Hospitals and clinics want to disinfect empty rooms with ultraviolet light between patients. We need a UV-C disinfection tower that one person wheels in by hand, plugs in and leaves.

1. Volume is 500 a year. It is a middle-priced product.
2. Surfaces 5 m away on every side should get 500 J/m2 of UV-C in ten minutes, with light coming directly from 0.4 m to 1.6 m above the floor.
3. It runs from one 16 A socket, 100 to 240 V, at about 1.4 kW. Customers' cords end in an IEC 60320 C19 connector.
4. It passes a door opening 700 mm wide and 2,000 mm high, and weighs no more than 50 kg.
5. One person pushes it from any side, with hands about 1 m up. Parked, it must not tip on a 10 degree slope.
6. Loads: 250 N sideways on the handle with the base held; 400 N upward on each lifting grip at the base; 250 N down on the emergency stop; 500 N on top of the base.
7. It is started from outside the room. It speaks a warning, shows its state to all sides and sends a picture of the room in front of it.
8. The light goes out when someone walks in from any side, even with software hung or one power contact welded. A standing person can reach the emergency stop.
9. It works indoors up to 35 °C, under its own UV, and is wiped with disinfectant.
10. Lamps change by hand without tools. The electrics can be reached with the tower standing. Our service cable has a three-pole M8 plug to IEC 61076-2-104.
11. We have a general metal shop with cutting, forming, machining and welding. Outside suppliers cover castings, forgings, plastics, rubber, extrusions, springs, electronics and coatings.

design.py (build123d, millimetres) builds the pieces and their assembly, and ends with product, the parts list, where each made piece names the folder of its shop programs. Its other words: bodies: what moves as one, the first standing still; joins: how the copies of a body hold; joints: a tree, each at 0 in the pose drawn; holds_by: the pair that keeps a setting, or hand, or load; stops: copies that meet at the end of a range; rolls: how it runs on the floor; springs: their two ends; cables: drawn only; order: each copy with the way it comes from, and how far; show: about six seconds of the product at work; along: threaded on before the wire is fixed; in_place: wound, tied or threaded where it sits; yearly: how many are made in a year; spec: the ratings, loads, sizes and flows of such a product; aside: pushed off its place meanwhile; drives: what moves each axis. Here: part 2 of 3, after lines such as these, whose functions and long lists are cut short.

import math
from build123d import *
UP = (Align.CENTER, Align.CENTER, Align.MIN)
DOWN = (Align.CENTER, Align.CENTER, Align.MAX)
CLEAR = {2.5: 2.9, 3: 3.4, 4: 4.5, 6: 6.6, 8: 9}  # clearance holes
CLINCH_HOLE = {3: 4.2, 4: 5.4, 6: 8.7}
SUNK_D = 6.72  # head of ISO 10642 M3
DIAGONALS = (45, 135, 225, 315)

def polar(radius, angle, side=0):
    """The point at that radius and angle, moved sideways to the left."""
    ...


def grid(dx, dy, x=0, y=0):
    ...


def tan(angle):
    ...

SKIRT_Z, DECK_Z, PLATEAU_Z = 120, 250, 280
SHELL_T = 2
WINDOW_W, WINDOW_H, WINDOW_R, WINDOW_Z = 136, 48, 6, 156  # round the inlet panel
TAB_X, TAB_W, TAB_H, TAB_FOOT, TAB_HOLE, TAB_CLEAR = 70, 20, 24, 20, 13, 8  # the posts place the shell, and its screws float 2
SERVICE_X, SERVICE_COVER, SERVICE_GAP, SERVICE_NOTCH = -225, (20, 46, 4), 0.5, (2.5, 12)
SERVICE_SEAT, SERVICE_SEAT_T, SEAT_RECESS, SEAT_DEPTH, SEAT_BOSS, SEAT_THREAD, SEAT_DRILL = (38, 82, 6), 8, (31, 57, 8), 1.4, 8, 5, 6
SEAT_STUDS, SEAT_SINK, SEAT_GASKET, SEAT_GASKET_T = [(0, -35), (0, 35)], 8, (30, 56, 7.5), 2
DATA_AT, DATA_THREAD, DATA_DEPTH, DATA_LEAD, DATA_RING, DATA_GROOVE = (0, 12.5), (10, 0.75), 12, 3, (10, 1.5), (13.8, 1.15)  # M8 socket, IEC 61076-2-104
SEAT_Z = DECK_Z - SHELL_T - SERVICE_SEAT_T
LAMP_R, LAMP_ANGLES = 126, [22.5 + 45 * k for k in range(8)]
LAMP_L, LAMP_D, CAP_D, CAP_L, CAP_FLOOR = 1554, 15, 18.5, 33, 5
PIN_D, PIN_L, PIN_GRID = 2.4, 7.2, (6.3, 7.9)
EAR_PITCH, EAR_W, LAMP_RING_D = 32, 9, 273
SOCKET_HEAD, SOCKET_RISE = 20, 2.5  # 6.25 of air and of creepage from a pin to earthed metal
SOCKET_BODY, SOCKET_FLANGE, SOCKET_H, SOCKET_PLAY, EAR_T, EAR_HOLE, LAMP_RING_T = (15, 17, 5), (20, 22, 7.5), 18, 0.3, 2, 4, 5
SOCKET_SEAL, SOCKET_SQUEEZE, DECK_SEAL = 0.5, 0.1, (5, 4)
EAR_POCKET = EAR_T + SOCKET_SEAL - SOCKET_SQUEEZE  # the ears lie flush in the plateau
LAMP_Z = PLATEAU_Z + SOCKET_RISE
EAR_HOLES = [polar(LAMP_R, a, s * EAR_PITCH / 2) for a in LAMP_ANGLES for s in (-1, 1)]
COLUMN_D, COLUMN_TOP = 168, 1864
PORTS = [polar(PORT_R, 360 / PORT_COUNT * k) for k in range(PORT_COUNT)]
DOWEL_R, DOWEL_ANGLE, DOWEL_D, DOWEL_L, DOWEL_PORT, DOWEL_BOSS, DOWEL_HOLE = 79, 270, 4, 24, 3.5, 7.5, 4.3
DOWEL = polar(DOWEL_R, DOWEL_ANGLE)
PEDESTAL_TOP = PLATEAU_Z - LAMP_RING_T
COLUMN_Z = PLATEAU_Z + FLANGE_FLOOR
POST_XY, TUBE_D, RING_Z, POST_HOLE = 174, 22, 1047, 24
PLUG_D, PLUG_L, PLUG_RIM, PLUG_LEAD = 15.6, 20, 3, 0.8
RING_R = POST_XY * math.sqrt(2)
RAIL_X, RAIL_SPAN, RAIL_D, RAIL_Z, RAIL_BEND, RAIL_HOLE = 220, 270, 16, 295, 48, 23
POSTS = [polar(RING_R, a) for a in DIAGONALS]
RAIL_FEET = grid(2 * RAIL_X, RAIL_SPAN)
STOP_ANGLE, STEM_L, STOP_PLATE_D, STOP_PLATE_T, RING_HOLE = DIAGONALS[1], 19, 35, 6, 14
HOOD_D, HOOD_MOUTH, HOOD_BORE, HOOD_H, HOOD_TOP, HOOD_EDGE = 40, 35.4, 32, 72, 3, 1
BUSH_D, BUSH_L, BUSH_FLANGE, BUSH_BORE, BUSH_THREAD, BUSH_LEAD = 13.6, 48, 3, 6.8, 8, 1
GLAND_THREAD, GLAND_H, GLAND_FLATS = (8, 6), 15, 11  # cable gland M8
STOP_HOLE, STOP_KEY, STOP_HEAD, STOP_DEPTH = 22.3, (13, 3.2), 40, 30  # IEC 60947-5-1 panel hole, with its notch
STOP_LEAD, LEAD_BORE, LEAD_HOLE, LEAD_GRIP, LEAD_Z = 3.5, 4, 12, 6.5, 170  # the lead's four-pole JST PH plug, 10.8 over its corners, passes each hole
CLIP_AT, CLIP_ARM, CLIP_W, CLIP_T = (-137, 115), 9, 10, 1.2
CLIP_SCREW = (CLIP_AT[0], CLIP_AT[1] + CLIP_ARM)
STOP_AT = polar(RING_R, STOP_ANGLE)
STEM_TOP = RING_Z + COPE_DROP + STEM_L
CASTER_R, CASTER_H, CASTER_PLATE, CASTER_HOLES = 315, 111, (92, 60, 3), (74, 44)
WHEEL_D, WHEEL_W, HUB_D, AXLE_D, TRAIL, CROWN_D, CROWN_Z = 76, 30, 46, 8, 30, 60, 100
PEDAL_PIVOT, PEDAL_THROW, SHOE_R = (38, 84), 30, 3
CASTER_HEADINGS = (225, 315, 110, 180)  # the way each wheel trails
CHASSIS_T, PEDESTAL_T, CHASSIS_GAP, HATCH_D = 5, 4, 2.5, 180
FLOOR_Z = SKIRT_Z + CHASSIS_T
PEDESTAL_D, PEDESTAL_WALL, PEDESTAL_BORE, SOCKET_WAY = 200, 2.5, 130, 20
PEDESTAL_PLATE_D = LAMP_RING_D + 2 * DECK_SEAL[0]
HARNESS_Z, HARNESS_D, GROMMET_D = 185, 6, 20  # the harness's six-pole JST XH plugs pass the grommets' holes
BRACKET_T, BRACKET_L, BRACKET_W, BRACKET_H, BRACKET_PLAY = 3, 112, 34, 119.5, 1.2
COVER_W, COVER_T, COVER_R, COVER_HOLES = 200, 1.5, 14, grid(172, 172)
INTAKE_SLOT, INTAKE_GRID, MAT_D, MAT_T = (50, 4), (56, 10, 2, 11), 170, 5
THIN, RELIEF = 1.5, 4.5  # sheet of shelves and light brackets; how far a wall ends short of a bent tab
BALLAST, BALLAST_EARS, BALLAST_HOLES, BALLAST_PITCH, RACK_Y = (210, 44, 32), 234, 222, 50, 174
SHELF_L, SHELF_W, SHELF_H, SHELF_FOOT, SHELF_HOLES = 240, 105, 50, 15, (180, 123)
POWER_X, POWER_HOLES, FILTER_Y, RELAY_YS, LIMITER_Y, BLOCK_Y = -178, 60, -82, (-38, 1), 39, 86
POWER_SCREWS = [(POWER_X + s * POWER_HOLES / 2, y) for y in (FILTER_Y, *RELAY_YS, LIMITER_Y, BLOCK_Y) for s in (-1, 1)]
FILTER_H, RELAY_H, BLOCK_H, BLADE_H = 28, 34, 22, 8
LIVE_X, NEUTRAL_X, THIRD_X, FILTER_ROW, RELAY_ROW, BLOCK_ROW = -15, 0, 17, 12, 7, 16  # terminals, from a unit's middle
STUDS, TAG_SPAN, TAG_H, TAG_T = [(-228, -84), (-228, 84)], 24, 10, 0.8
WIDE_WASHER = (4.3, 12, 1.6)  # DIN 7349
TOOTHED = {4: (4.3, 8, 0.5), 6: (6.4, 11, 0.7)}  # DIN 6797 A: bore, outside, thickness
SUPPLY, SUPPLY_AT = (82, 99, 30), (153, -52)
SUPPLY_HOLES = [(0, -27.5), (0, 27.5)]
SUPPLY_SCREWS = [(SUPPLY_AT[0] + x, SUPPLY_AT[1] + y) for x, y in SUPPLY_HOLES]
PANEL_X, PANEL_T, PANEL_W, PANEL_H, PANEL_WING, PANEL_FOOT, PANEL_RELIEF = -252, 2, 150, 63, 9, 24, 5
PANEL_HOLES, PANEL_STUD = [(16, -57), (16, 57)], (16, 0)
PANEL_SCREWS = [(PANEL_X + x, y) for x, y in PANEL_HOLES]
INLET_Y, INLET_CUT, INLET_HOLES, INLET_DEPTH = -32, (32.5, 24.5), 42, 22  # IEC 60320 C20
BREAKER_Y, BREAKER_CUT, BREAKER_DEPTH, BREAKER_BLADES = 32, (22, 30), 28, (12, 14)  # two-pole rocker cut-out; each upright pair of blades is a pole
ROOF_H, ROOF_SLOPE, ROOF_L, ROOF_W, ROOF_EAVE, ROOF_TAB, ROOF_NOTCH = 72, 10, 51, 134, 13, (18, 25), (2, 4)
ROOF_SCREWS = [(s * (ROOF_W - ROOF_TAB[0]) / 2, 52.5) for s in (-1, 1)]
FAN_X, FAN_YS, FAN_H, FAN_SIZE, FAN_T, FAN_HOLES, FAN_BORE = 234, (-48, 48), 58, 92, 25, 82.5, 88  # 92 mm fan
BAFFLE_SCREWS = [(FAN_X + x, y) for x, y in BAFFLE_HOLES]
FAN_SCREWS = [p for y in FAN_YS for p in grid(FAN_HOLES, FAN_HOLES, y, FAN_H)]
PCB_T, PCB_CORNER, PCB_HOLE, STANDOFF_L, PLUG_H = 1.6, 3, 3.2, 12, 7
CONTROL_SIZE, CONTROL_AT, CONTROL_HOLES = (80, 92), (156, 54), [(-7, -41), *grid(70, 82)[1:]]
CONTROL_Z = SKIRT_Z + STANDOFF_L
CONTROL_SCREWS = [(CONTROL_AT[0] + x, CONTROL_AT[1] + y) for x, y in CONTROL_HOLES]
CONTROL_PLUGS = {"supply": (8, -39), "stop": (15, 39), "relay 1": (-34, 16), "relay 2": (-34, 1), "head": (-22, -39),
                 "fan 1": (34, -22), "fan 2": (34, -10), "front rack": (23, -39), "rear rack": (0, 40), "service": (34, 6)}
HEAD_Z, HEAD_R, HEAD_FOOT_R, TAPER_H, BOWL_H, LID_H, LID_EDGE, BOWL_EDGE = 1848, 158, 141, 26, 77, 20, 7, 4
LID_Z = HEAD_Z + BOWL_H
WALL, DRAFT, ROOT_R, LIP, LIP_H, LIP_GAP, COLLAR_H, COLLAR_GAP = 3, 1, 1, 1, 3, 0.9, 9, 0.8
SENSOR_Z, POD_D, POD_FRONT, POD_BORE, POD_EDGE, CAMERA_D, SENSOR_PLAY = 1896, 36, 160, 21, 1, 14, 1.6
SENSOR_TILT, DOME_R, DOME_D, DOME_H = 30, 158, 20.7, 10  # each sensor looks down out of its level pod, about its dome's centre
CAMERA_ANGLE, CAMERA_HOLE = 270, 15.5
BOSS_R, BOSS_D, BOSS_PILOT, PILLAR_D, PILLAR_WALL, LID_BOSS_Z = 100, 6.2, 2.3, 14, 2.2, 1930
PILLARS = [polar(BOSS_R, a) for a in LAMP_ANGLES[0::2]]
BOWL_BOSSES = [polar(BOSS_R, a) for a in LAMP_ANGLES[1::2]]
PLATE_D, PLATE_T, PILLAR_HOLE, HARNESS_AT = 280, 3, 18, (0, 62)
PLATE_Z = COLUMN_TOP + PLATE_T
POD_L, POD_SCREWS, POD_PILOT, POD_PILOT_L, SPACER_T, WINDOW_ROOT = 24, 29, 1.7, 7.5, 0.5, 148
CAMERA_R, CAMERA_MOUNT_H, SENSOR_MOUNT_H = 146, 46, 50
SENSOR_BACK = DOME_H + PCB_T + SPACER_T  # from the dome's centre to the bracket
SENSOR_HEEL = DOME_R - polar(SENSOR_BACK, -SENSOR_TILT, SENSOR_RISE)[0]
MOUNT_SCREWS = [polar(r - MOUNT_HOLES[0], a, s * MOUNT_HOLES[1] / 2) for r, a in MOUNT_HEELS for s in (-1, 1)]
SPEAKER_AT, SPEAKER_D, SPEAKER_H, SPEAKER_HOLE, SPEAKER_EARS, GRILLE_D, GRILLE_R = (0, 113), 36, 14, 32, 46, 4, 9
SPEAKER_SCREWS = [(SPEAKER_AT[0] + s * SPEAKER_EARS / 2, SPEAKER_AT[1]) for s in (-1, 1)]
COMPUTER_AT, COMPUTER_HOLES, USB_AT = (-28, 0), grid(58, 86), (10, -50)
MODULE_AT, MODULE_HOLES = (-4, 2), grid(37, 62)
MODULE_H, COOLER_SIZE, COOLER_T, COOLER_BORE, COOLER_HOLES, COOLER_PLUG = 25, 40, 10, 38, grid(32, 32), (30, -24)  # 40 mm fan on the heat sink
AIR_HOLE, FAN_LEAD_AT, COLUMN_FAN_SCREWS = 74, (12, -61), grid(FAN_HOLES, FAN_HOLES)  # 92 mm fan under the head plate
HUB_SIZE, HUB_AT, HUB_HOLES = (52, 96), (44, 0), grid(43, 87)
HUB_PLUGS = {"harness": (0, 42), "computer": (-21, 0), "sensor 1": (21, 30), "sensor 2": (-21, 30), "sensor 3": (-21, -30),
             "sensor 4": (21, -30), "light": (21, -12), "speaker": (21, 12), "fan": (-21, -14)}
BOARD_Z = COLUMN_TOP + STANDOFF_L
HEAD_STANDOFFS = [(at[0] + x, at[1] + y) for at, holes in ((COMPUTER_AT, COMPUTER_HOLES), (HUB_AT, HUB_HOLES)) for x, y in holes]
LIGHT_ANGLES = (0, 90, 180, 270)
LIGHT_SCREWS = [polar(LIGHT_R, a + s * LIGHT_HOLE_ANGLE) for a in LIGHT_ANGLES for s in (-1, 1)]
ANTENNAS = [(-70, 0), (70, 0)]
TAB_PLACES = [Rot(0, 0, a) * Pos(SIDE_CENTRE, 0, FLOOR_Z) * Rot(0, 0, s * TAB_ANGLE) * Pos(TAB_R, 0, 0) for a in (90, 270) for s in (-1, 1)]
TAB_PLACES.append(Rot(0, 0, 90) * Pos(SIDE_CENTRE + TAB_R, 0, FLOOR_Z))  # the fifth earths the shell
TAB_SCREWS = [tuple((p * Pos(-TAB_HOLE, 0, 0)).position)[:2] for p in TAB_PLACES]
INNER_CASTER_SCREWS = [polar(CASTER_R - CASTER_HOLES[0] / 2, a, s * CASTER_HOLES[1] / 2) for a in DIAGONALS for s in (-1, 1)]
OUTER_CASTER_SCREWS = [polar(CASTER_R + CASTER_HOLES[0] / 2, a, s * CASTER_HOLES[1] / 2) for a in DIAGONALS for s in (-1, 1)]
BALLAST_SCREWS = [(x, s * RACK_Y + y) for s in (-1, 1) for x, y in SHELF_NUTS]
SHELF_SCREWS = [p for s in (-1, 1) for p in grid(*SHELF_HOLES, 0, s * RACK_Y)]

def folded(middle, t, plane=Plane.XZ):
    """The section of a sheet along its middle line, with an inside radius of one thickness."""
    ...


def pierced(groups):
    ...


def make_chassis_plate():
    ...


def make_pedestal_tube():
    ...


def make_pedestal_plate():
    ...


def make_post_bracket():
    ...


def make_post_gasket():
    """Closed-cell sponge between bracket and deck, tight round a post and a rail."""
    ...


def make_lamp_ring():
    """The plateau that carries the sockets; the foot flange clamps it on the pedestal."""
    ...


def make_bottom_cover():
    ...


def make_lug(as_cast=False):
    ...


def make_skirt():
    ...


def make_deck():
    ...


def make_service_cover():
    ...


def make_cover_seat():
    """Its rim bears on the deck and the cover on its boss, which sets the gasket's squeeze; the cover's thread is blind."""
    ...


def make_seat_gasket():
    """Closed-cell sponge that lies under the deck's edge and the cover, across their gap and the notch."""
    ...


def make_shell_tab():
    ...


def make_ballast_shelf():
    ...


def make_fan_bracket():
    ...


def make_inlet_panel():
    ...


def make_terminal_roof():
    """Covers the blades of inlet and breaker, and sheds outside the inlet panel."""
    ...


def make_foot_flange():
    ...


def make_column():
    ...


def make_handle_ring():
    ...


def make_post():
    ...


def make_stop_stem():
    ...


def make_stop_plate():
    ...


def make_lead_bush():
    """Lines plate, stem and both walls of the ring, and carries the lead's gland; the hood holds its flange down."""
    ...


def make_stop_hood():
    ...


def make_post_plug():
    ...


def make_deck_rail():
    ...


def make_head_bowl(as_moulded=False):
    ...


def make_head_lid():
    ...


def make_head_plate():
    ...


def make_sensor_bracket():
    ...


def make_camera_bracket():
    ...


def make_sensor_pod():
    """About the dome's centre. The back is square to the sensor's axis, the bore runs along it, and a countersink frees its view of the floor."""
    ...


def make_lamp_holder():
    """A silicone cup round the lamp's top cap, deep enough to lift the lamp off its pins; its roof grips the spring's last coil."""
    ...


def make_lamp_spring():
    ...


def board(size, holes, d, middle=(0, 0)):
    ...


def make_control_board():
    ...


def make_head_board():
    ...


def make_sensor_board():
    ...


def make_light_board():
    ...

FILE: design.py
# Bought: casters

def make_caster_plate():
    with BuildPart() as plate:
        with BuildSketch(Plane.XY.offset(CASTER_H)):
            RectangleRounded(*CASTER_PLATE[:2], 5)
            with Locations(grid(*CASTER_HOLES)):
                Circle(CLEAR[6] / 2, mode=Mode.SUBTRACT)
        extrude(amount=-CASTER_PLATE[2])
        with Locations((0, 0, CASTER_H)):
            Cylinder(26, CASTER_H - CROWN_Z - 0.1, align=DOWN)  # upper race
            Cylinder(6, 17, align=DOWN)  # king pin
        with Locations((0, 0, CROWN_Z - 5.1)):
            Cylinder(20, 2, align=DOWN)  # lower race
    return plate.part


def make_caster_seal():
    with BuildPart() as seal:
        with BuildSketch(Plane.XZ):
            r, top = CROWN_D / 2 + 0.5, CASTER_H - CASTER_PLATE[2]
            Polygon((26, CROWN_Z + 0.3), (r, CROWN_Z + 0.3), (r, top - 3), (28, top), (26, top), align=None)
        revolve(axis=Axis.Z)
    return seal.part


def make_caster_fork():
    r, axle, leg = CROWN_D / 2, WHEEL_D / 2, WHEEL_W / 2 + 4
    with BuildPart() as fork:
        with BuildSketch():
            Circle(r)
            Rectangle(2 * r, 2 * r, align=(Align.MIN, Align.CENTER))
        extrude(amount=CROWN_Z)
        with BuildSketch(Plane.XZ) as side:
            Polygon((-r, CROWN_Z), (-r, CROWN_Z - 14), (TRAIL - 7, axle - 12), (TRAIL + 12, axle - 12), (TRAIL + 17, CROWN_Z - 14), (TRAIL + 4, CROWN_Z), align=None)
            fillet(side.vertices().group_by(Axis.Y)[0], 10)
        extrude(amount=r, both=True, mode=Mode.INTERSECT)
        with BuildSketch(Plane.YZ):
            half = [(r, CROWN_Z), (r, 70), (leg + 3, 50), (leg + 3, 0), (leg, 0), (leg, 51), (r - 3, 71), (r - 3, CROWN_Z - 5)]
            Polygon(*reversed(half), *[(-y, z) for y, z in half], align=None)
        extrude(amount=2 * r, both=True, mode=Mode.INTERSECT)
        with BuildSketch(Plane.XY.offset(CROWN_Z)):  # the crown's skirt, on the leading side
            Circle(r)
            Circle(r - 3.5, mode=Mode.SUBTRACT)
            split(bisect_by=Plane.YZ, keep=Keep.BOTTOM)
        extrude(amount=-16)
        Hole(6.05)
        with BuildSketch(Plane.XZ):
            add(pierced([(AXLE_D, [(TRAIL, axle)]), (5.1, [PEDAL_PIVOT])]))
        extrude(amount=r, both=True, mode=Mode.SUBTRACT)
    return fork.part


def make_caster_axle():
    leg = WHEEL_W / 2 + 7
    with BuildPart() as axle:
        Cylinder(AXLE_D / 2, 2 * leg)
        for side in (-1, 1):
            with BuildSketch(Plane.XY.offset(side * leg)):
                RegularPolygon(6.5, 6, major_radius=False)
            extrude(amount=side * 5)
    return axle.part


def make_caster_hub():
    w, bore = WHEEL_W / 2, AXLE_D / 2 + 0.05
    with BuildPart() as hub:
        with BuildSketch(Plane.XZ):
            half = [(bore, w + 3.9), (8, w + 3.9), (8, w - 1), (13, w - 1), (14, w - 5), (HUB_D / 2 - 4, w - 5), (HUB_D / 2 - 2, w), (HUB_D / 2, w)]
            Polygon(*half, *[(r, -z) for r, z in reversed(half)], align=None)
        revolve(axis=Axis.Z)
    return hub.part


def make_caster_tyre():
    with BuildPart() as tyre:
        Cylinder(WHEEL_D / 2, WHEEL_W)
        fillet(tyre.edges().filter_by(GeomType.CIRCLE), 5)
        Hole(HUB_D / 2)
    return tyre.part


def make_caster_pedal():
    x, z = polar(WHEEL_D / 2 + SHOE_R, 60)  # where the shoe meets the tread
    shoe = polar(TRAIL + x - PEDAL_PIVOT[0], PEDAL_THROW, WHEEL_D / 2 + z - PEDAL_PIVOT[1])
    with BuildPart() as pedal:
        with BuildSketch(Plane.XZ):
            Circle(4.5)
            Polygon((0, -2), (shoe[0], -2), (26, 3), (40, 3), (40, 6), (25, 6), (shoe[0] - 1, 2), (0, 2), align=None)
            with Locations(shoe):
                Circle(SHOE_R)
        extrude(amount=WHEEL_W / 2 + 1, both=True)
        Cylinder(2.5, CROWN_D, rotation=(90, 0, 0))
        Cylinder(4, CROWN_D - 6.2, rotation=(90, 0, 0))
    return pedal.part


# Bought: lamps

def make_lamp_tube():
    with BuildPart() as tube:
        with BuildSketch(Plane.XY.offset(CAP_FLOOR)):
            Circle(LAMP_D / 2)
            Circle(LAMP_D / 2 - 1, mode=Mode.SUBTRACT)
        extrude(amount=LAMP_L - 2 * CAP_FLOOR)
    return tube.part


def make_lamp_caps():
    """Both ceramic caps with their electrodes, the two return wires and the four pins."""
    with BuildPart() as caps:
        with BuildSketch(Plane.XZ):
            Polygon((0, 0), (CAP_D / 2 - 0.6, 0), (CAP_D / 2, 0.6), (CAP_D / 2, CAP_L), (LAMP_D / 2, CAP_L), (LAMP_D / 2, CAP_FLOOR), (1, CAP_FLOOR),
                    (1, 60), (3, 60), (3, 66), (0, 66), align=None)
        revolve(axis=Axis.Z)
        mirror(about=Plane.XY.offset(LAMP_L / 2))
        with Locations([(*polar(LAMP_D / 2 + 0.8, a), CAP_L) for a in (155, 205)]):
            Cylinder(0.5, LAMP_L - 2 * CAP_L, align=UP)
        with Locations(grid(*PIN_GRID)):
            Cylinder(PIN_D / 2, PIN_L, align=DOWN)
    return caps.part


def make_lamp_socket():
    """The ceramic, down from the face that the lamp stands on: a head wider than the lamp's cap stands on the flange."""
    with BuildPart() as socket:
        with BuildSketch():
            RectangleRounded(*SOCKET_BODY)
        extrude(amount=-SOCKET_RISE - SOCKET_H)
        chamfer(socket.edges().group_by(Axis.Z)[0], 1)
        Cylinder(SOCKET_HEAD / 2, SOCKET_RISE, align=DOWN)
        with Locations(grid(*PIN_GRID)):
            Hole(PIN_D / 2, PIN_L + 1)
    return socket.part


def socket_ears():
    with BuildSketch() as ears:
        SlotCenterToCenter(EAR_PITCH, EAR_W, rotation=90)
        RectangleRounded(*SOCKET_FLANGE)
        RectangleRounded(*SOCKET_BODY, mode=Mode.SUBTRACT)
        with GridLocations(0, EAR_PITCH, 1, 2):
            Circle(CLEAR[3] / 2, mode=Mode.SUBTRACT)
    return ears.sketch


def make_socket_flange():
    with BuildPart() as flange:
        extrude(socket_ears(), EAR_T)
        with Locations((0, 0, EAR_T)), GridLocations(0, EAR_PITCH, 1, 2):
            CounterSinkHole(CLEAR[3] / 2, SUNK_D / 2, counter_sink_angle=90)
    return flange.part


def make_socket_seal():
    with BuildPart() as seal:
        extrude(socket_ears(), SOCKET_SEAL)
    return seal.part


# Bought: electrics of the base

def make_ballast():
    with BuildPart() as ballast:
        Box(*BALLAST, align=UP)
        fillet(ballast.edges().filter_by(Axis.X).group_by(Axis.Z)[-1], 3)
        Box(BALLAST_EARS, BALLAST[1] - 8, 1, align=UP)
        with GridLocations(BALLAST_HOLES, 0, 2, 1):
            Hole(CLEAR[4] / 2)
        with Locations((0, 0, BALLAST[2] / 2 + 2)), GridLocations(BALLAST[0], 0, 2, 1):  # keyed sockets at both ends
            Box(4, BALLAST[1] - 8, 14, mode=Mode.SUBTRACT)
    return ballast.part


def power_unit(width, height, blades):
    """A flanged unit with 6.3 mm blade terminals on top."""
    with BuildPart() as unit:
        Box(POWER_HOLES - 14, width, height, align=UP)
        fillet(unit.edges().filter_by(Axis.Z), 2)
        with BuildSketch():
            SlotCenterToCenter(POWER_HOLES, 11)
        extrude(amount=1.5)
        with GridLocations(POWER_HOLES, 0, 2, 1):
            Hole(CLEAR[4] / 2)
        for x, y in blades:
            with Locations((x, y, height)):
                Box(6.3, 0.8, BLADE_H, align=UP)
    return unit.part


def make_line_filter():
    with BuildPart() as can:
        add(power_unit(44, FILTER_H - 2, []))
        add(make_filter_terminals(), mode=Mode.SUBTRACT)
    return can.part


def make_filter_terminals():
    """The insulating top of the filter, with its blades."""
    with BuildPart() as top:
        with BuildSketch(Plane.YZ), Locations((0, FILTER_H)):
            Rectangle(36, 4, align=(Align.CENTER, Align.MAX))
            with Locations((0, -4)):
                Rectangle(40, 2, align=(Align.CENTER, Align.MAX))
        extrude(amount=POWER_HOLES / 2 - 8, both=True)
        with Locations((THIRD_X, -FILTER_ROW, FILTER_H), *[(x, s * FILTER_ROW, FILTER_H) for x in (LIVE_X, NEUTRAL_X) for s in (-1, 1)]):
            Box(6.3, 0.8, BLADE_H, align=UP)
    return top.part


def through_unit(width):
    return power_unit(width, RELAY_H, [(x, s * RELAY_ROW) for x in (LIVE_X, NEUTRAL_X) for s in (-1, 1)])


def make_relay():
    with BuildPart() as relay:
        add(through_unit(34))
        with Locations((THIRD_X, 0, RELAY_H)):  # keyed header of the coil and the mirror contact
            Box(6, 13, BLADE_H, align=UP)
    return relay.part


def make_inrush_limiter():
    return through_unit(32)


def make_terminal_block():
    return power_unit(46, BLOCK_H, [(x, s * BLOCK_ROW) for x in (LIVE_X, NEUTRAL_X, THIRD_X) for s in (-1, 0, 1)])


def make_power_supply():
    with BuildPart() as supply:
        Box(*SUPPLY, align=UP)
        with Locations((0, -SUPPLY[1] / 2, SUPPLY[2])):  # the step of the terminal strip
            Box(SUPPLY[0] - 12, 28, 24, mode=Mode.SUBTRACT)
        with Locations(SUPPLY_HOLES):
            Cylinder(3 / 2, 6, align=UP, mode=Mode.SUBTRACT)
    return supply.part


def make_earth_tag():
    with BuildPart() as tag:
        x = TAG_SPAN / 2
        extrude(folded([(-x, TAG_H), (-x, TAG_T / 2), (x, TAG_T / 2), (x, TAG_H)], TAG_T, Plane.YZ), 4, both=True)
        Hole(4.3 / 2)
    return tag.part


def make_mains_inlet():
    with BuildPart() as inlet:
        with BuildSketch():
            RectangleRounded(INLET_HOLES + 10, INLET_CUT[1] + 5, 6)
        extrude(amount=3)
        with BuildSketch():
            RectangleRounded(INLET_CUT[0] - 0.5, INLET_CUT[1] - 0.5, 2)
        extrude(amount=-INLET_DEPTH)
        with BuildSketch(Plane.XY.offset(3)):
            RectangleRounded(28, 20, 3)
        extrude(amount=-20, mode=Mode.SUBTRACT)
        with GridLocations(INLET_HOLES, 0, 2, 1):
            Hole(CLEAR[3] / 2)
        with Locations([(x, y, -INLET_DEPTH) for x, y in ((-7, 2), (7, 2), (0, -7))]):
            Box(6.3, 0.8, BLADE_H, align=DOWN)
    return inlet.part


def make_cord_connector():
    with BuildPart() as connector:
        with BuildSketch(Plane.XY.offset(3)):
            RectangleRounded(28, 20, 3)
        extrude(amount=-20)
        for z, w, h in ((3, 32, 24), (45, 26, 20)):
            with BuildSketch(Plane.XY.offset(z)):
                RectangleRounded(w, h, 5)
        loft()
        with Locations((0, 0, 45)):
            Cone(8, 6, 25, align=UP)
    return connector.part


def make_breaker():
    w, h = BREAKER_CUT
    with BuildPart() as breaker:
        with BuildSketch():
            RectangleRounded(w - 0.2, h - 0.2, 0.8)
        extrude(amount=-BREAKER_DEPTH)
        Box(w + 4, h + 4, 2, align=UP)
        with BuildSketch(Plane.YZ):
            Polygon((-10, 2), (10, 2), (10, 7), (0, 4), (-10, 3), align=None)  # rocker
            for s in (-1, 1):  # snap springs
                Polygon((s * (h / 2 - 0.2), -PANEL_T), (s * (h / 2 + 0.5), -PANEL_T), (s * (h / 2 - 0.2), -PANEL_T - 6), align=None)
        extrude(amount=8, both=True)
        with Locations([(x, y, -BREAKER_DEPTH) for x, y in grid(*BREAKER_BLADES)]):
            Box(6.3, 0.8, BLADE_H, align=DOWN)
    return breaker.part


def make_stop_button():
    r = STOP_HEAD / 2
    with BuildPart() as button:
        with BuildSketch(Plane.XZ) as section:
            Polygon((0, -STOP_DEPTH), (9.5, -STOP_DEPTH), (9.5, -14), (11, -14), (11, 0), (14.5, 0), (14.5, 7), (10, 7), (10, 13), (r, 15), (r, 23), (0, 25), align=None)
            fillet(section.vertices().group_by(Axis.X)[-1].sort_by(Axis.Y)[-1], 4)
        revolve(axis=Axis.Z)
        Box(STOP_KEY[0] - 0.4, STOP_KEY[1] - 0.3, HOOD_TOP - 1, align=(Align.MIN, Align.CENTER, Align.MAX))  # key against turning
    return button.part


def make_stop_nut():
    with BuildPart() as ring:
        with BuildSketch():
            Circle(14.5)
            Circle(11, mode=Mode.SUBTRACT)
            with PolarLocations(14.5, 4, 45):  # for the button's tube key
                Rectangle(3, 3, mode=Mode.SUBTRACT)
        extrude(amount=5)
    return ring.part


def make_stop_gland():
    with BuildPart() as gland:
        Cylinder(GLAND_THREAD[0] / 2, GLAND_THREAD[1], align=DOWN)
        Cylinder(GLAND_FLATS / 2 - 0.5, GLAND_H, align=UP)
        fillet(gland.edges().sort_by(Axis.Z)[-1], 2)
        with BuildSketch(Plane.XY, Plane.XY.offset(GLAND_H / 2)):  # the body's hexagon and the cap nut's
            RegularPolygon(GLAND_FLATS / 2, 6, major_radius=False)
        extrude(amount=4)
        Hole(STOP_LEAD / 2)
    return gland.part


def make_lead_clip():
    """A P-clip, as it sits on the stop's lead."""
    r = STOP_LEAD / 2 + CLIP_T
    with BuildPart() as clip:
        with BuildSketch(Plane.YZ):
            Rectangle(CLIP_ARM + CLIP_W / 2, 2 * CLIP_T, align=(Align.MIN, Align.MIN))
            with Locations((0, r)):
                Circle(r)
                Circle(STOP_LEAD / 2, mode=Mode.SUBTRACT)
        extrude(amount=CLIP_W / 2, both=True)
        with Locations((0, CLIP_ARM)):
            Hole(CLEAR[4] / 2)
    return clip.part


def make_service_socket():
    with BuildPart() as socket:
        with BuildSketch():
            RegularPolygon(17 / 2, 6, major_radius=False)
        extrude(amount=-4)
        Hole(DATA_GROOVE[0] / 2, DATA_GROOVE[1])
        with Locations((0, 0, SERVICE_SEAT_T - SEAT_DEPTH)):
            Cylinder(DATA_THREAD[0] / 2, SERVICE_SEAT_T - SEAT_DEPTH + DATA_DEPTH, align=DOWN)
            Hole(8 / 2, 6)
            Cylinder(2.7, 6, align=DOWN)  # the potted insert, with its three contacts
            with PolarLocations(1.7, 3, 0, 270):
                Hole(0.5, 5)
    return socket.part


def make_socket_o_ring():
    with BuildPart() as ring:
        Torus(sum(DATA_RING) / 2, DATA_RING[1] / 2)
    return ring.part


def make_fan_frame():
    with BuildPart() as frame:
        with BuildSketch():
            RectangleRounded(FAN_SIZE, FAN_SIZE, 5)
            add(pierced([(FAN_BORE, [(0, 0)]), (CLEAR[4], grid(FAN_HOLES, FAN_HOLES))]), mode=Mode.SUBTRACT)
        extrude(amount=FAN_T)
        with BuildSketch():  # struts and the motor's seat
            Circle(17)
            Rectangle(FAN_BORE + 2, 4)
            Rectangle(4, FAN_BORE + 2)
        extrude(amount=3)
        Cylinder(6, 16, align=UP)
    return frame.part


def make_fan_rotor():
    with BuildPart() as rotor:
        with Locations((0, 0, 3.2)):
            Cylinder(17, 20, align=UP)
        with Locations((0, 0, 13)), PolarLocations(28.5, 7):
            Box(26, 22, 1.2, rotation=(42, 0, 0))
        Cylinder(6.05, 16.1, align=UP, mode=Mode.SUBTRACT)
    return rotor.part


def make_grommet(grip, hole=GROMMET_D, bore=8):
    with BuildPart() as grommet:
        with BuildSketch(Plane.XZ):
            r = hole / 2
            Polygon((bore / 2, -2), (r, -2), (r + 1, 0), (r, 0), (r, grip), (r + 2, grip), (r + 1, grip + 2), (bore / 2, grip + 2), align=None)
        revolve(axis=Axis.Z)
    return grommet.part


def make_deck_seal():
    return make_sleeve(LAMP_RING_D, PEDESTAL_PLATE_D, DECK_SEAL[1])


def make_dust_mat():
    with BuildPart() as mat:
        Cylinder(MAT_D / 2, MAT_T, align=UP)
    return mat.part


# Bought: electrics of the head

def make_computer_carrier():
    with BuildPart() as carrier:
        add(board((80, 100), COMPUTER_HOLES, PCB_HOLE))
        with Locations(MODULE_AT), Locations(MODULE_HOLES):
            Hole(CLEAR[2.5] / 2)
        with Locations((USB_AT[0], USB_AT[1] + 8.5, PCB_T)):  # two USB sockets
            Box(14.5, 17, 15.5, align=UP)
        with Locations((*USB_AT, PCB_T + 4), (*USB_AT, PCB_T + 12)):
            Box(12, 18, 4.5, mode=Mode.SUBTRACT)
        with Locations((34, 0, PCB_T)):  # supply, serial and audio header
            Box(6, 17, PLUG_H, align=UP)
        with Locations((-20, 42, PCB_T)):  # radio card
            Box(10, 10, 3, align=UP)
        with Locations((*COOLER_PLUG, PCB_T)):  # fan header
            Box(5, 10, PLUG_H, align=UP)
    return carrier.part


def make_computer_module():
    with BuildPart() as module:
        Box(45, 70, 9, align=UP)
        with Locations((0, 0, 9)), GridLocations(0, 6, 1, 11):
            Box(45, 1.5, MODULE_H - 9, align=UP)
        with Locations((0, 0, MODULE_H)), Locations(COOLER_HOLES):  # the heat sink's bosses for a fan
            Cylinder(3, MODULE_H, align=DOWN)
            Hole(3 / 2, 8)
        with Locations(MODULE_HOLES):
            Cylinder(2.5 / 2, 6, align=UP, mode=Mode.SUBTRACT)
    return module.part


def make_cooler_frame():
    with BuildPart() as frame:
        with BuildSketch():
            RectangleRounded(COOLER_SIZE, COOLER_SIZE, 3)
            add(pierced([(COOLER_BORE, [(0, 0)]), (CLEAR[3], COOLER_HOLES)]), mode=Mode.SUBTRACT)
        extrude(amount=COOLER_T)
        Box(3, COOLER_SIZE - 1, 1.5, align=UP)  # strut, the motor's seat and its shaft
        Cylinder(9, 1.5, align=UP)
        Cylinder(3, 7, align=UP)
    return frame.part


def make_cooler_rotor():
    with BuildPart() as rotor:
        with Locations((0, 0, 1.7)):
            Cylinder(9, 7.8, align=UP)
        with Locations((0, 0, 5.6)), PolarLocations(13, 7):
            Box(10, 8, 0.8, rotation=(42, 0, 0))
        Cylinder(3.05, 7.1, align=UP, mode=Mode.SUBTRACT)
    return rotor.part


def make_usb_drive():
    with BuildPart() as drive:
        Box(12, 9, 4.54, align=(Align.CENTER, Align.MIN, Align.CENTER))  # USB A, drawn into the socket's springs
        Box(15, 14, 7, align=(Align.CENTER, Align.MAX, Align.CENTER))
    return drive.part


def make_camera():
    with BuildPart() as camera:
        Box(36, 26, 6, align=UP)
        Cylinder(CAMERA_D / 2, HEAD_R - CAMERA_R + 1, align=UP)  # M12 lens
        fillet(camera.edges().sort_by(Axis.Z)[-1], 2)
        with GridLocations(POD_SCREWS, 0, 2, 1):
            Cylinder(2.5 / 2, 5.5, align=UP, mode=Mode.SUBTRACT)
    return camera.part


def make_motion_sensor():
    with BuildPart() as sensor:
        Cylinder(11 / 2, DOME_H, align=UP)  # TO-5 can in its hood, without the three leads
        with Locations((0, 0, DOME_H)):
            Cylinder(DOME_D / 2, DOME_H / 2, align=DOWN)
            Sphere(DOME_D / 2, arc_size1=0, align=UP)
    return sensor.part


def make_speaker():
    with BuildPart() as speaker:
        with BuildSketch():
            Circle(SPEAKER_D / 2)
            SlotCenterToCenter(SPEAKER_EARS, 8)
        extrude(amount=1.5)
        with Locations((0, 0, 1.5)):
            Cone(SPEAKER_D / 2 - 1, 10, 6, align=UP)
        Cylinder(10, SPEAKER_H, align=UP)
        Cone(SPEAKER_HOLE / 2 - 1, 6, 4, align=UP, mode=Mode.SUBTRACT)
        with GridLocations(SPEAKER_EARS, 0, 2, 1):
            Hole(CLEAR[3] / 2)
    return speaker.part


def make_antenna():
    with BuildPart() as antenna:
        Box(15, 45, 0.6, align=DOWN)
    return antenna.part


# Standard parts

def make_screw(d, length, head_d, head_h, socket=0):
    """A socket screw if the socket's size is given, else a pan head with a cross recess."""
    with BuildPart() as screw:
        Cylinder(head_d / 2, head_h, align=UP)
        fillet(screw.edges().sort_by(Axis.Z)[-1], head_h * (0.08 if socket else 0.45))
        Cylinder(d / 2, length, align=DOWN)
        chamfer(screw.edges().sort_by(Axis.Z)[0], d / 10)
        with BuildSketch(Plane.XY.offset(head_h)):
            if socket:
                RegularPolygon(socket / 2, 6, major_radius=False)
            else:
                Rectangle(0.9 * d, 0.22 * d)
                Rectangle(0.22 * d, 0.9 * d)
        extrude(amount=-0.55 * head_h, mode=Mode.SUBTRACT)
    return screw.part


def make_sunk_screw(length):
    """ISO 10642 M3."""
    with BuildPart() as screw:
        Cylinder(3 / 2, length, align=DOWN)
        chamfer(screw.edges().sort_by(Axis.Z)[0], 0.3)
        Cone(3 / 2, SUNK_D / 2, (SUNK_D - 3) / 2, align=DOWN)
        with BuildSketch():
            RegularPolygon(1, 6, major_radius=False)
        extrude(amount=-1.3, mode=Mode.SUBTRACT)
    return screw.part


def make_dowel():
    """A spring pin, as it sits."""
    with BuildPart() as pin:
        Cylinder(DOWEL_D / 2, DOWEL_L)
        chamfer(pin.edges().filter_by(GeomType.CIRCLE), 0.5)
        Hole(DOWEL_D / 2 - 0.8)
    return pin.part


def make_sleeve(bore, d, height):
    with BuildPart() as sleeve:
        Cylinder(d / 2, height, align=UP)
        Hole(bore / 2)
    return sleeve.part


def make_clinch_nut(d, body, height):
    with BuildPart() as nut:
        Cylinder(body / 2, height, align=UP)
        Cylinder(CLINCH_HOLE[d] / 2, 0.9, align=DOWN)
        Hole(d / 2)
    return nut.part


def make_earth_stud():
    with BuildPart() as stud:
        Cylinder(4 / 2, 12, align=UP)
        chamfer(stud.edges().sort_by(Axis.Z)[-1], 0.45)
    return stud.part


def make_weld_stud():
    with BuildPart() as stud:
        Cylinder(4 / 2, 16, align=UP)
        chamfer(stud.edges().sort_by(Axis.Z)[-1], 0.45)
        Cylinder(5.5 / 2, 0.8, align=UP)
    return stud.part


def make_toothed_washer(bore, d, t):
    with BuildPart() as washer:
        with BuildSketch():
            Circle(d / 2)
            Circle(bore / 2, mode=Mode.SUBTRACT)
            with PolarLocations(d / 2, 8):
                Rectangle(0.22 * d, 0.15 * d, mode=Mode.SUBTRACT)
        extrude(amount=t)
    return washer.part


def make_cable_tie():
    with BuildPart() as tie:
        with BuildSketch():
            Circle(HARNESS_D / 2 + 1.4)
            with Locations((-HARNESS_D / 2 - 3, 0)):
                Rectangle(5, 6)
            Circle(HARNESS_D / 2, mode=Mode.SUBTRACT)
        extrude(amount=4.8)
    return tie.part


def make_earth_nut():
    with BuildPart() as nut:
        with BuildSketch():
            RegularPolygon(7 / 2, 6, major_radius=False)
        extrude(amount=3.2)
        Hole(4 / 2)
    return nut.part


def make_lock_nut():
    with BuildPart() as nut:
        add(make_earth_nut())
        with Locations((0, 0, 3.2)):
            Cone(6.6 / 2, 5.6 / 2, 1.8, align=UP)
        Hole(4 / 2)
    return nut.part


# Places

FLIP = Rot(180, 0, 0)
OUTWARD = Plane.YZ.location  # z along +x, x along +y
INWARD = Plane((0, 0, 0), x_dir=(0, -1, 0), z_dir=(-1, 0, 0)).location
CASTERS = [polar(CASTER_R, a) for a in DIAGONALS]
SWIVELS = [Pos(*at) * Rot(0, 0, heading) for at, heading in zip(CASTERS, CASTER_HEADINGS)]
AXLES = [swivel * Pos(TRAIL, 0, WHEEL_D / 2) * Rot(-90, 0, 0) for swivel in SWIVELS]
PEDALS = [swivel * Pos(PEDAL_PIVOT[0], 0, PEDAL_PIVOT[1]) for swivel in SWIVELS]
BRACKETS = [Pos((x + u) / 2, (y + v) / 2, FLOOR_Z) * Rot(0, 0, math.degrees(math.atan2(v - y, u - x)))
            for (x, y), (u, v) in zip(grid(2 * POST_XY, 2 * POST_XY), RAIL_FEET)]
BALLAST_YS = [s * RACK_Y + k * BALLAST_PITCH / 2 for s in (-1, 1) for k in (-1, 1)]
PODS = [Rot(0, 0, a) * Pos(DOME_R, 0, SENSOR_Z) * OUTWARD for a in DIAGONALS]

MOUNTS = [place * Rot(SENSOR_TILT, 0, 0) * Pos(0, 0, -SENSOR_BACK) for place in PODS]
CAMERA = Rot(0, 0, CAMERA_ANGLE) * Pos(CAMERA_R, 0, SENSOR_Z) * OUTWARD
STOP_BASE = Pos(*STOP_AT, STEM_TOP) * Rot(0, 0, STOP_ANGLE)
SEAT = Pos(SERVICE_X, 0, SEAT_Z)
PANEL = Pos(PANEL_X, 0, WINDOW_Z) * INWARD
INLET = Pos(0, INLET_Y, 0) * PANEL
MODULE = Pos(*COMPUTER_AT, BOARD_Z) * Pos(*MODULE_AT, 0)
FANS = [Pos(FAN_X, y, FLOOR_Z + FAN_H) * INWARD for y in FAN_YS]
FANS.append(Pos(0, 0, COLUMN_TOP) * FLIP)  # the third draws air up the column into the head
COOLER = MODULE * Pos(0, 0, PCB_T + MODULE_H)


def on(points, z, turn=Location()):
    return [Pos(x, y, z) * turn for x, y in points]


def pair(place, pitch, z, turn=Location()):
    return [place * Pos(s * pitch / 2, 0, z) * turn for s in (-1, 1)]


EARTH_POINTS = [*on(STUDS, FLOOR_Z), Pos(PANEL_X, 0, FLOOR_Z + PANEL_T) * Pos(*PANEL_STUD)]

if __name__ == "__main__":
    lug, bracket, tab, shelf, sensor_bracket = make_lug(), make_post_bracket(), make_shell_tab(), make_ballast_shelf(), make_sensor_bracket()
    post, plug, rail, pod, holder = make_post(), make_post_plug(), make_deck_rail(), make_sensor_pod(), make_lamp_holder()
    sensor_board, light_board, sensor, antenna = make_sensor_board(), make_light_board(), make_motion_sensor(), make_antenna()
    caster_plate, seal, fork, axle = make_caster_plate(), make_caster_seal(), make_caster_fork(), make_caster_axle()
    hub, tyre, pedal = make_caster_hub(), make_caster_tyre(), make_caster_pedal()
    tube, caps, socket, ballast, relay = make_lamp_tube(), make_lamp_caps(), make_lamp_socket(), make_ballast(), make_relay()
    fan_frame, fan_rotor, gasket, spring = make_fan_frame(), make_fan_rotor(), make_post_gasket(), make_lamp_spring()
    socket_flange, socket_seal, dowel, grommet = make_socket_flange(), make_socket_seal(), make_dowel(), make_grommet(PLATE_T)
    sunk_10, cap_4x8, cap_4x12, wide_washer = make_sunk_screw(10), make_screw(4, 8, 7, 4, 3), make_screw(4, 12, 7, 4, 3), make_sleeve(*WIDE_WASHER)
    m6x12, m6x20, m6x25, m6x30 = [make_screw(6, length, 10, 6, 5) for length in (12, 20, 25, 30)]
    m8x20, m8x30 = [make_screw(8, length, 13, 8, 6) for length in (20, 30)]
    m4x6, m4x8, m4x10, m4x30 = [make_screw(4, length, 8, 3.1) for length in (6, 8, 10, 30)]
    m3x6, m3x8, m3x16 = [make_screw(3, length, 5.6, 2.4) for length in (6, 8, 16)]
    m25x6, tapping_29, tapping_22 = make_screw(2.5, 6, 5, 2.1), make_screw(2.9, 9.5, 5.5, 2.4), make_screw(2.2, 9.5, 4.2, 1.8)
    washer_6, washer_8, spacer, standoff = make_sleeve(6.4, 12, 1.6), make_sleeve(8.4, 16, 1.6), make_sleeve(2.7, 6, SPACER_T), make_sleeve(3, 4.2, STANDOFF_L)
    nut_3, nut_4, nut_6 = make_clinch_nut(3, 6.3, 1.5), make_clinch_nut(4, 7.9, 2), make_clinch_nut(6, 11, 4)
    toothed_4, toothed_6, stud, tag, earth_nut = make_toothed_washer(*TOOTHED[4]), make_toothed_washer(*TOOTHED[6]), make_earth_stud(), make_earth_tag(), make_earth_nut()
    lamps = [Rot(0, 0, a) * Pos(LAMP_R, 0, 0) for a in LAMP_ANGLES]
    corners = [Rot(0, 0, a) * Pos(CASTER_R, 0, 0) for a in DIAGONALS]
    under_plate, under_pedestal = CASTER_H - CASTER_PLATE[2], PEDESTAL_TOP - PEDESTAL_T

    assembly = Compound(children=[
        Pos(0, 0, SKIRT_Z) * make_chassis_plate(),  # Chassis plate-1
        Pos(0, 0, FLOOR_Z) * make_pedestal_tube(),  # Pedestal tube-1
        Pos(0, 0, under_pedestal) * make_pedestal_plate(),  # Pedestal plate-1
        *[place * bracket for place in BRACKETS],  # Post bracket
        *[place * Pos(0, 0, BRACKET_H) * gasket for place in BRACKETS],  # Post gasket
        *[place * nut_6 for place in on(INNER_CASTER_SCREWS, FLOOR_Z)],  # Chassis nut
        *[place * Pos(0, 0, CASTER_H) * lug for place in corners],  # Lug
        *[place * caster_plate for place in corners],  # Caster plate
        *[place * seal for place in corners],  # Caster seal
        *[place * fork for place in SWIVELS],  # Caster fork
        *[place * axle for place in AXLES],  # Caster axle
        *[place * hub for place in AXLES],  # Caster hub
        *[place * tyre for place in AXLES],  # Caster tyre
        *[place * pedal for place in PEDALS],  # Caster pedal
        *[place * toothed_6 for place in on(INNER_CASTER_SCREWS + OUTER_CASTER_SCREWS, under_plate, FLIP)],  # Caster washer
        *[place * m6x25 for place in on(INNER_CASTER_SCREWS, under_plate - TOOTHED[6][2], FLIP)],  # Inner caster screw
        *[place * m6x12 for place in on(OUTER_CASTER_SCREWS, under_plate - TOOTHED[6][2], FLIP)],  # Outer caster screw
        Pos(0, 0, SKIRT_Z - COVER_T) * make_bottom_cover(),  # Bottom cover-1
        Pos(0, 0, SKIRT_Z) * make_dust_mat(),  # Dust mat-1
        *[place * cap_4x8 for place in on(COVER_HOLES, SKIRT_Z - COVER_T, FLIP)],  # Cover screw

        *[place * stud for place in on(STUDS, SKIRT_Z)],  # Earth stud
        EARTH_POINTS[2] * Pos(0, 0, -PANEL_T) * stud,  # Earth stud-3
        *[place * tag for place in EARTH_POINTS],  # Earth tag
        *[place * Pos(0, 0, TAG_T) * toothed_4 for place in EARTH_POINTS],  # Toothed washer
        *[place * Pos(0, 0, TAG_T + TOOTHED[4][2]) * earth_nut for place in EARTH_POINTS],  # Earth nut
        Pos(*TAB_SCREWS[4], SKIRT_Z - WIDE_WASHER[2]) * FLIP * toothed_4,  # Toothed washer-4
        Pos(*TAB_SCREWS[4], SKIRT_Z - WIDE_WASHER[2] - TOOTHED[4][2]) * FLIP * cap_4x12,  # Earth screw-1
        Pos(POWER_X, FILTER_Y, FLOOR_Z) * make_line_filter(),  # Line filter-1
        Pos(POWER_X, FILTER_Y, FLOOR_Z) * make_filter_terminals(),  # Filter terminals-1
        *[Pos(POWER_X, y, FLOOR_Z) * relay for y in RELAY_YS],  # Relay
        Pos(POWER_X, LIMITER_Y, FLOOR_Z) * make_inrush_limiter(),  # Inrush limiter-1
        Pos(POWER_X, BLOCK_Y, FLOOR_Z) * make_terminal_block(),  # Terminal block-1
        *[place * m4x6 for place in on(POWER_SCREWS + BAFFLE_SCREWS + SHELF_SCREWS, FLOOR_Z + THIN)],  # Chassis screw
        *[place * m4x8 for place in on(PANEL_SCREWS, FLOOR_Z + PANEL_T)],  # Panel screw
        Pos(*SUPPLY_AT, FLOOR_Z) * make_power_supply(),  # Power supply-1
        *[place * m3x8 for place in on(SUPPLY_SCREWS, SKIRT_Z, FLIP)],  # Supply screw
        *[place * standoff for place in on(CONTROL_SCREWS, SKIRT_Z) + on(HEAD_STANDOFFS, COLUMN_TOP)],  # Standoff
        Pos(*CONTROL_AT, CONTROL_Z) * make_control_board(),  # Control board-1
        *[place * m3x6 for place in on(CONTROL_SCREWS, CONTROL_Z + PCB_T) + on(HEAD_STANDOFFS, BOARD_Z + PCB_T)],  # Board screw
        Pos(PANEL_X, 0, FLOOR_Z) * make_inlet_panel(),  # Inlet panel-1
        INLET * make_mains_inlet(),  # Mains inlet-1
        *[place * nut_3 for place in pair(INLET, INLET_HOLES, -PANEL_T, FLIP)],  # Inlet nut
        *[place * m3x8 for place in pair(INLET, INLET_HOLES, 3)],  # Inlet screw
        Pos(0, BREAKER_Y, 0) * PANEL * make_breaker(),  # Breaker-1
        Pos(PANEL_X + PANEL_T, 0, FLOOR_Z + ROOF_H) * make_terminal_roof(),  # Terminal roof-1
        *[Pos(PANEL_X + PANEL_T + THIN, y, FLOOR_Z + z) * OUTWARD * nut_3 for y, z in ROOF_SCREWS],  # Roof nut
        *[Pos(PANEL_X, y, FLOOR_Z + z) * INWARD * m3x6 for y, z in ROOF_SCREWS],  # Roof screw
        INLET * make_cord_connector(),  # Cord connector-1
        *[Pos(0, y, z) * ballast for z in (FLOOR_Z, FLOOR_Z + SHELF_H) for y in BALLAST_YS],  # Ballast
        *[Pos(0, s * RACK_Y, FLOOR_Z) * shelf for s in (-1, 1)],  # Ballast shelf
        *[place * nut_4 for place in on(BALLAST_SCREWS, FLOOR_Z + SHELF_H - THIN, FLIP)],  # Shelf nut
        *[place * m4x6 for z in (FLOOR_Z, FLOOR_Z + SHELF_H) for place in on(BALLAST_SCREWS, z + 1)],  # Ballast screw
        Pos(FAN_X, 0, FLOOR_Z) * make_fan_bracket(),  # Fan bracket-1
        *[place * fan_frame for place in FANS],  # Fan frame
        *[place * fan_rotor for place in FANS],  # Fan rotor
        *[Pos(FAN_X + THIN, y, FLOOR_Z + z) * OUTWARD * nut_4 for y, z in FAN_SCREWS],  # Fan nut
        *[Pos(FAN_X - FAN_T, y, FLOOR_Z + z) * INWARD * m4x30 for y, z in FAN_SCREWS],  # Fan screw
        *[place * nut_4 for place in on(COLUMN_FAN_SCREWS, PLATE_Z)],  # Fan nut
        *[place * m4x30 for place in on(COLUMN_FAN_SCREWS, COLUMN_TOP - FAN_T, FLIP)],  # Fan screw
        Pos(PEDESTAL_D / 2 - PEDESTAL_WALL - 0.4, 0, HARNESS_Z) * OUTWARD * grommet,  # Grommet-1
        *[place * grommet for place in on([HARNESS_AT, FAN_LEAD_AT], COLUMN_TOP)],  # Grommet
        Pos(*HARNESS_AT, PLATE_Z + 2) * make_cable_tie(),  # Cable tie-1

        Pos(0, 0, SKIRT_Z) * make_skirt(),  # Skirt-1
        Pos(0, 0, DECK_Z) * make_deck(),  # Deck-1
        SEAT * make_cover_seat(),  # Cover seat-1
        SEAT * Pos(0, 0, SERVICE_SEAT_T - SEAT_DEPTH) * make_seat_gasket(),  # Seat gasket-1
        *[SEAT * place * make_weld_stud() for place in on(SEAT_STUDS, SERVICE_SEAT_T, FLIP)],  # Seat stud
        *[SEAT * place * make_lock_nut() for place in on(SEAT_STUDS, 0, FLIP)],  # Seat nut
        SEAT * Pos(*DATA_AT) * make_service_socket(),  # Service socket-1
        SEAT * Pos(*DATA_AT, -DATA_GROOVE[1] / 2) * make_socket_o_ring(),  # Socket O-ring-1
        Pos(SERVICE_X, 0, DECK_Z - SHELL_T) * make_service_cover(),  # Service cover-1
        Pos(SERVICE_X, 0, DECK_Z) * make_sunk_screw(6),  # Service screw-1
        *[place * tab for place in TAB_PLACES],  # Shell tab
        *[place * Pos(-TAB_HOLE, 0, SHELL_T) * nut_4 for place in TAB_PLACES],  # Tab nut
        *[place * wide_washer for place in on(TAB_SCREWS, SKIRT_Z, FLIP)],  # Shell washer
        *[place * cap_4x12 for place in on(TAB_SCREWS[:4], SKIRT_Z - WIDE_WASHER[2], FLIP)],  # Shell screw
        Pos(0, 0, PEDESTAL_TOP) * make_lamp_ring(),  # Lamp ring-1
        Pos(0, 0, PEDESTAL_TOP) * make_deck_seal(),  # Deck seal-1
        *[place * Pos(0, 0, LAMP_Z) * socket for place in lamps],  # Lamp socket
        *[place * Pos(0, 0, PLATEAU_Z - EAR_T) * socket_flange for place in lamps],  # Socket flange
        *[place * Pos(0, 0, PLATEAU_Z - EAR_POCKET) * socket_seal for place in lamps],  # Socket seal
        *[place * sunk_10 for place in on(EAR_HOLES, PLATEAU_Z)],  # Socket screw
        *[place * Pos(0, 0, LAMP_Z) * tube for place in lamps],  # Lamp tube
        *[place * Pos(0, 0, LAMP_Z) * caps for place in lamps],  # Lamp caps
        Pos(0, 0, PLATEAU_Z) * make_foot_flange(),  # Foot flange-1
        Pos(0, 0, COLUMN_Z) * make_column(),  # Column-1
        *[Pos(*DOWEL, z) * dowel for z in (COLUMN_Z, COLUMN_TOP)],  # Column dowel
        *[place * washer_6 for place in on(PORTS, under_pedestal, FLIP) + on(PORTS, PLATE_Z)],  # Column washer
        *[place * m6x30 for place in on(PORTS, under_pedestal - 1.6, FLIP)],  # Column screw
        *[place * m6x20 for place in on(PORTS, PLATE_Z + 1.6)],  # Head screw

        Pos(0, 0, RING_Z) * make_handle_ring(),  # Handle ring-1
        *[Rot(0, 0, a) * Pos(RING_R, 0, FLOOR_Z + PLUG_RIM) * post for a in DIAGONALS],  # Post
        *[place * plug for place in on(POSTS, FLOOR_Z)],  # Post plug
        STOP_BASE * FLIP * make_stop_stem(),  # Stop stem-1
        STOP_BASE * make_stop_plate(),  # Stop plate-1
        STOP_BASE * Pos(0, 0, STOP_PLATE_T) * make_lead_bush(),  # Lead bush-1
        STOP_BASE * Pos(0, 0, STOP_PLATE_T + BUSH_FLANGE) * make_stop_gland(),  # Stop gland-1
        STOP_BASE * make_stop_hood(),  # Stop hood-1
        *[STOP_BASE * Rot(0, 0, a) * Pos(HOOD_D / 2, 0, STOP_PLATE_T / 2) * OUTWARD * m3x8 for a in (90, 270)],  # Hood screw
        STOP_BASE * Pos(0, 0, HOOD_H) * make_stop_button(),  # Stop button-1
        STOP_BASE * Pos(0, 0, HOOD_H - HOOD_TOP) * FLIP * make_stop_nut(),  # Stop button nut-1
        Rot(0, 0, STOP_ANGLE) * Pos(RING_R - TUBE_D / 2 + LEAD_GRIP, 0, LEAD_Z) * INWARD * make_grommet(LEAD_GRIP, LEAD_HOLE, LEAD_BORE),  # Post grommet-1
        Pos(*CLIP_AT, FLOOR_Z) * make_lead_clip(),  # Lead clip-1
        Pos(*CLIP_SCREW, FLOOR_Z + 2 * CLIP_T) * m4x8,  # Clip screw-1
        *[Pos(s * RAIL_X, 0, FLOOR_Z) * rail for s in (-1, 1)],  # Deck rail
        *[place * washer_8 for place in on(POSTS, CASTER_H, FLIP) + on(RAIL_FEET, SKIRT_Z, FLIP)],  # Washer
        *[place * m8x30 for place in on(POSTS, CASTER_H - 1.6, FLIP)],  # Post screw
        *[place * m8x20 for place in on(RAIL_FEET, SKIRT_Z - 1.6, FLIP)],  # Rail screw

        Pos(0, 0, HEAD_Z) * make_head_bowl(),  # Head bowl-1
        *[place * Pos(0, 0, HEAD_Z) * holder for place in lamps],  # Lamp holder
        *[place * Pos(0, 0, LAMP_Z + LAMP_L) * spring for place in lamps],  # Lamp spring
        Pos(0, 0, COLUMN_TOP) * make_head_plate(),  # Head plate-1
        *[place * tapping_29 for place in on(BOWL_BOSSES, PLATE_Z)],  # Bowl screw
        *[place * nut_3 for place in on(MOUNT_SCREWS + SPEAKER_SCREWS, COLUMN_TOP, FLIP)],  # Plate nut
        *[place * m3x8 for place in on(MOUNT_SCREWS + SPEAKER_SCREWS, PLATE_Z + THIN)],  # Plate screw
        *[Rot(0, 0, a) * Pos(SENSOR_HEEL, 0, PLATE_Z) * sensor_bracket for a in DIAGONALS],  # Sensor bracket
        *[place * spacer for m in MOUNTS for place in pair(m, POD_SCREWS, 0)],  # Board spacer
        *[m * Pos(0, 0, SPACER_T + PCB_T) * Rot(0, 180, 0) * sensor_board for m in MOUNTS],  # Sensor board
        *[m * Pos(0, 0, SPACER_T + PCB_T) * sensor for m in MOUNTS],  # Motion sensor
        *[place * pod for place in PODS],  # Sensor pod
        *[place * tapping_22 for m in MOUNTS for place in pair(m, POD_SCREWS, -THIN, FLIP)],  # Pod screw
        Rot(0, 0, CAMERA_ANGLE) * Pos(CAMERA_R, 0, PLATE_Z) * make_camera_bracket(),  # Camera bracket-1
        CAMERA * make_camera(),  # Camera-1
        *[place * m25x6 for place in pair(CAMERA, POD_SCREWS, -THIN, FLIP)],  # Camera screw
        Pos(*SPEAKER_AT, PLATE_Z) * make_speaker(),  # Speaker-1
        Pos(*COMPUTER_AT, BOARD_Z) * make_computer_carrier(),  # Computer carrier-1
        MODULE * Pos(0, 0, PCB_T) * make_computer_module(),  # Computer module-1
        COOLER * make_cooler_frame(),  # Cooler frame-1
        COOLER * make_cooler_rotor(),  # Cooler rotor-1
        *[COOLER * place * m3x16 for place in on(COOLER_HOLES, COOLER_T)],  # Cooler screw
        *[MODULE * place * m25x6 for place in on(MODULE_HOLES, 0, FLIP)],  # Module screw
        Pos(COMPUTER_AT[0] + USB_AT[0], USB_AT[1], BOARD_Z + PCB_T + 4) * make_usb_drive(),  # USB drive-1
        Pos(*HUB_AT, BOARD_Z) * make_head_board(),  # Head board-1
        Pos(0, 0, LID_Z) * make_head_lid(),  # Head lid-1
        *[Rot(0, 0, a) * Pos(0, 0, LID_BOSS_Z - PCB_T) * light_board for a in LIGHT_ANGLES],  # Light board
        *[place * tapping_29 for place in on(LIGHT_SCREWS, LID_BOSS_Z - PCB_T, FLIP)],  # Light screw
        *[place * antenna for place in on(ANTENNAS, LID_Z + LID_H - WALL)],  # Antenna
        *[place * tapping_29 for place in on(PILLARS, LID_BOSS_Z - WALL, FLIP)],  # Lid screw
    ])


# Wiring

def cable(d, finish, *corners):
    """A cable along straight runs, bent at 3.5 diameters."""
    points = [Vector(c) for c in corners]
    ways = [(b - a).normalized() for a, b in zip(points, points[1:])]
    marks = [(points[0], ways[0])]
    for corner, come, go in zip(points[1:], ways, ways[1:]):
        lead = 3.5 * d * tan(come.get_angle(go) / 2)
        marks += [(corner - come * lead, come), (corner + go * lead, go)]
    marks.append((points[-1], ways[-1]))
    marks = [m for m, before in zip(marks, [None, *marks]) if not before or (m[0] - before[0]).length > 0.5]
    return {"d": d, "finish": finish, "through": [["frame", [round(v, 2) for v in p], [round(v, 3) for v in way]] for p, way in marks]}


def arch(d, finish, start, end, z, *over):
    """Up from one terminal, across at z and down to the next."""
    return cable(d, finish, start, *[(x, y, z) for x, y in (start[:2], *over, end[:2])], end)


def loop(d, finish, start, end, x):
    """Out along x from one terminal, and back to the next."""
    return cable(d, finish, start, (x, *start[1:]), (x, *end[1:]), end)


def blade(x, y, height):
    return POWER_X + x, y, FLOOR_Z + height + BLADE_H


def control_plug(name):
    return CONTROL_AT[0] + CONTROL_PLUGS[name][0], CONTROL_AT[1] + CONTROL_PLUGS[name][1], CONTROL_Z + PCB_T + PLUG_H


def hub_plug(name):
    return HUB_AT[0] + HUB_PLUGS[name][0], HUB_AT[1] + HUB_PLUGS[name][1], BOARD_Z + PCB_T + PLUG_H


BROWN, BLUE, EARTH, GREY, WHITE, BLACK, RED = "brown plastic", "blue plastic", "#8db82a plastic", "grey plastic", "white plastic", "black rubber", "red plastic"
CORE = 3.2  # 1.5 mm2, 16 A


def tag_blade(point, side, x=0):
    return tuple((EARTH_POINTS[point] * Pos(x, side * TAG_SPAN / 2, TAG_H)).position)


def strip(x):
    """A terminal of the power supply."""
    return SUPPLY_AT[0] + x, SUPPLY_AT[1] - SUPPLY[1] / 2 + 7, FLOOR_Z + SUPPLY[2] - 12


POLES = ((BROWN, 1, LIVE_X), (BLUE, 0, NEUTRAL_X), (EARTH, -1, THIRD_X))


def mains_cables():
    inlet, breaker, z, lead = PANEL_X + INLET_DEPTH + BLADE_H, PANEL_X + BREAKER_DEPTH + BLADE_H, WINDOW_Z, 3.5 * CORE
    first, spur, case = tag_blade(0, 1), tag_blade(0, -1, -CORE / 2), strip(-10)
    cables = [cable(9, BLACK, (PANEL_X - 70, INLET_Y, z), (-380, INLET_Y, z), (-440, -25, 142), (-505, -5, 105), (-580, 60, 55), (-660, 160, 4.5), (-720, 235, 4.5)),
              cable(CORE, EARTH, (inlet, INLET_Y, z - 7), (inlet + lead, INLET_Y, z - 7), (inlet + lead, INLET_Y - 20, z - 4), (*first[:2], z), first),
              arch(CORE, EARTH, tag_blade(0, -1, CORE / 2), blade(THIRD_X, FILTER_Y - FILTER_ROW, FILTER_H), 182),
              cable(CORE, EARTH, spur, (*spur[:2], 188), (-125, -117, 188), (-90, -117, 198), (95, -117, 198), (*case[:2], 212), case),
              arch(CORE, EARTH, tag_blade(1, 1), blade(THIRD_X, BLOCK_Y - BLOCK_ROW, BLOCK_H), 190, (-205, 72)),
              arch(CORE, EARTH, tag_blade(1, -1), tag_blade(2, 1), 180)]
    chain = [(y + s * RELAY_ROW, RELAY_H) for y in (*RELAY_YS, LIMITER_Y) for s in (-1, 1)] + [(BLOCK_Y - BLOCK_ROW, BLOCK_H)]
    for finish, s, x in ((BROWN, 1, LIVE_X), (BLUE, -1, NEUTRAL_X)):
        # Each core keeps to its own pole of the breaker: in at the upper blade, out at the lower
        pole, upper, lower = BREAKER_Y - s * BREAKER_BLADES[0] / 2, z + BREAKER_BLADES[1] / 2, z - BREAKER_BLADES[1] / 2
        pin, to_filter, run = INLET_Y + 7 * s, blade(x, FILTER_Y - FILTER_ROW, FILTER_H), breaker + lead
        over, under, rise = 189 - 3 * s, 139 + 3 * s, FILTER_Y - 12 + 24 * s
        cables += [cable(CORE, finish, (inlet, pin, z + 2), (inlet + lead, pin, z + 2), (inlet + lead, pin, over), (run, pole, over), (run, pole, upper), (breaker, pole, upper)),
                   cable(CORE, finish, (breaker, pole, lower), (run, pole, lower), (run, 0, under), (run, rise, under), (run, rise, 174), (*to_filter[:2], 174), to_filter),
                   arch(CORE, finish, blade(x - CORE / 2, FILTER_Y + FILTER_ROW, FILTER_H), blade(x, *chain[0]), 180),
                   *[arch(CORE, finish, blade(x, *out), blade(x, *into), 180) for out, into in zip(chain[1::2], chain[2::2])]]
    for finish, k, x in POLES[:2]:  # the power supply's cores ride piggyback on the filter's blades
        start, y = blade(x + CORE / 2, FILTER_Y + FILTER_ROW, FILTER_H), -112 + 5 * k
        cables.append(arch(CORE, finish, start, strip(-20 - 10 * k), 194 + 4 * k, (-60, y), (95, y)))
    return cables
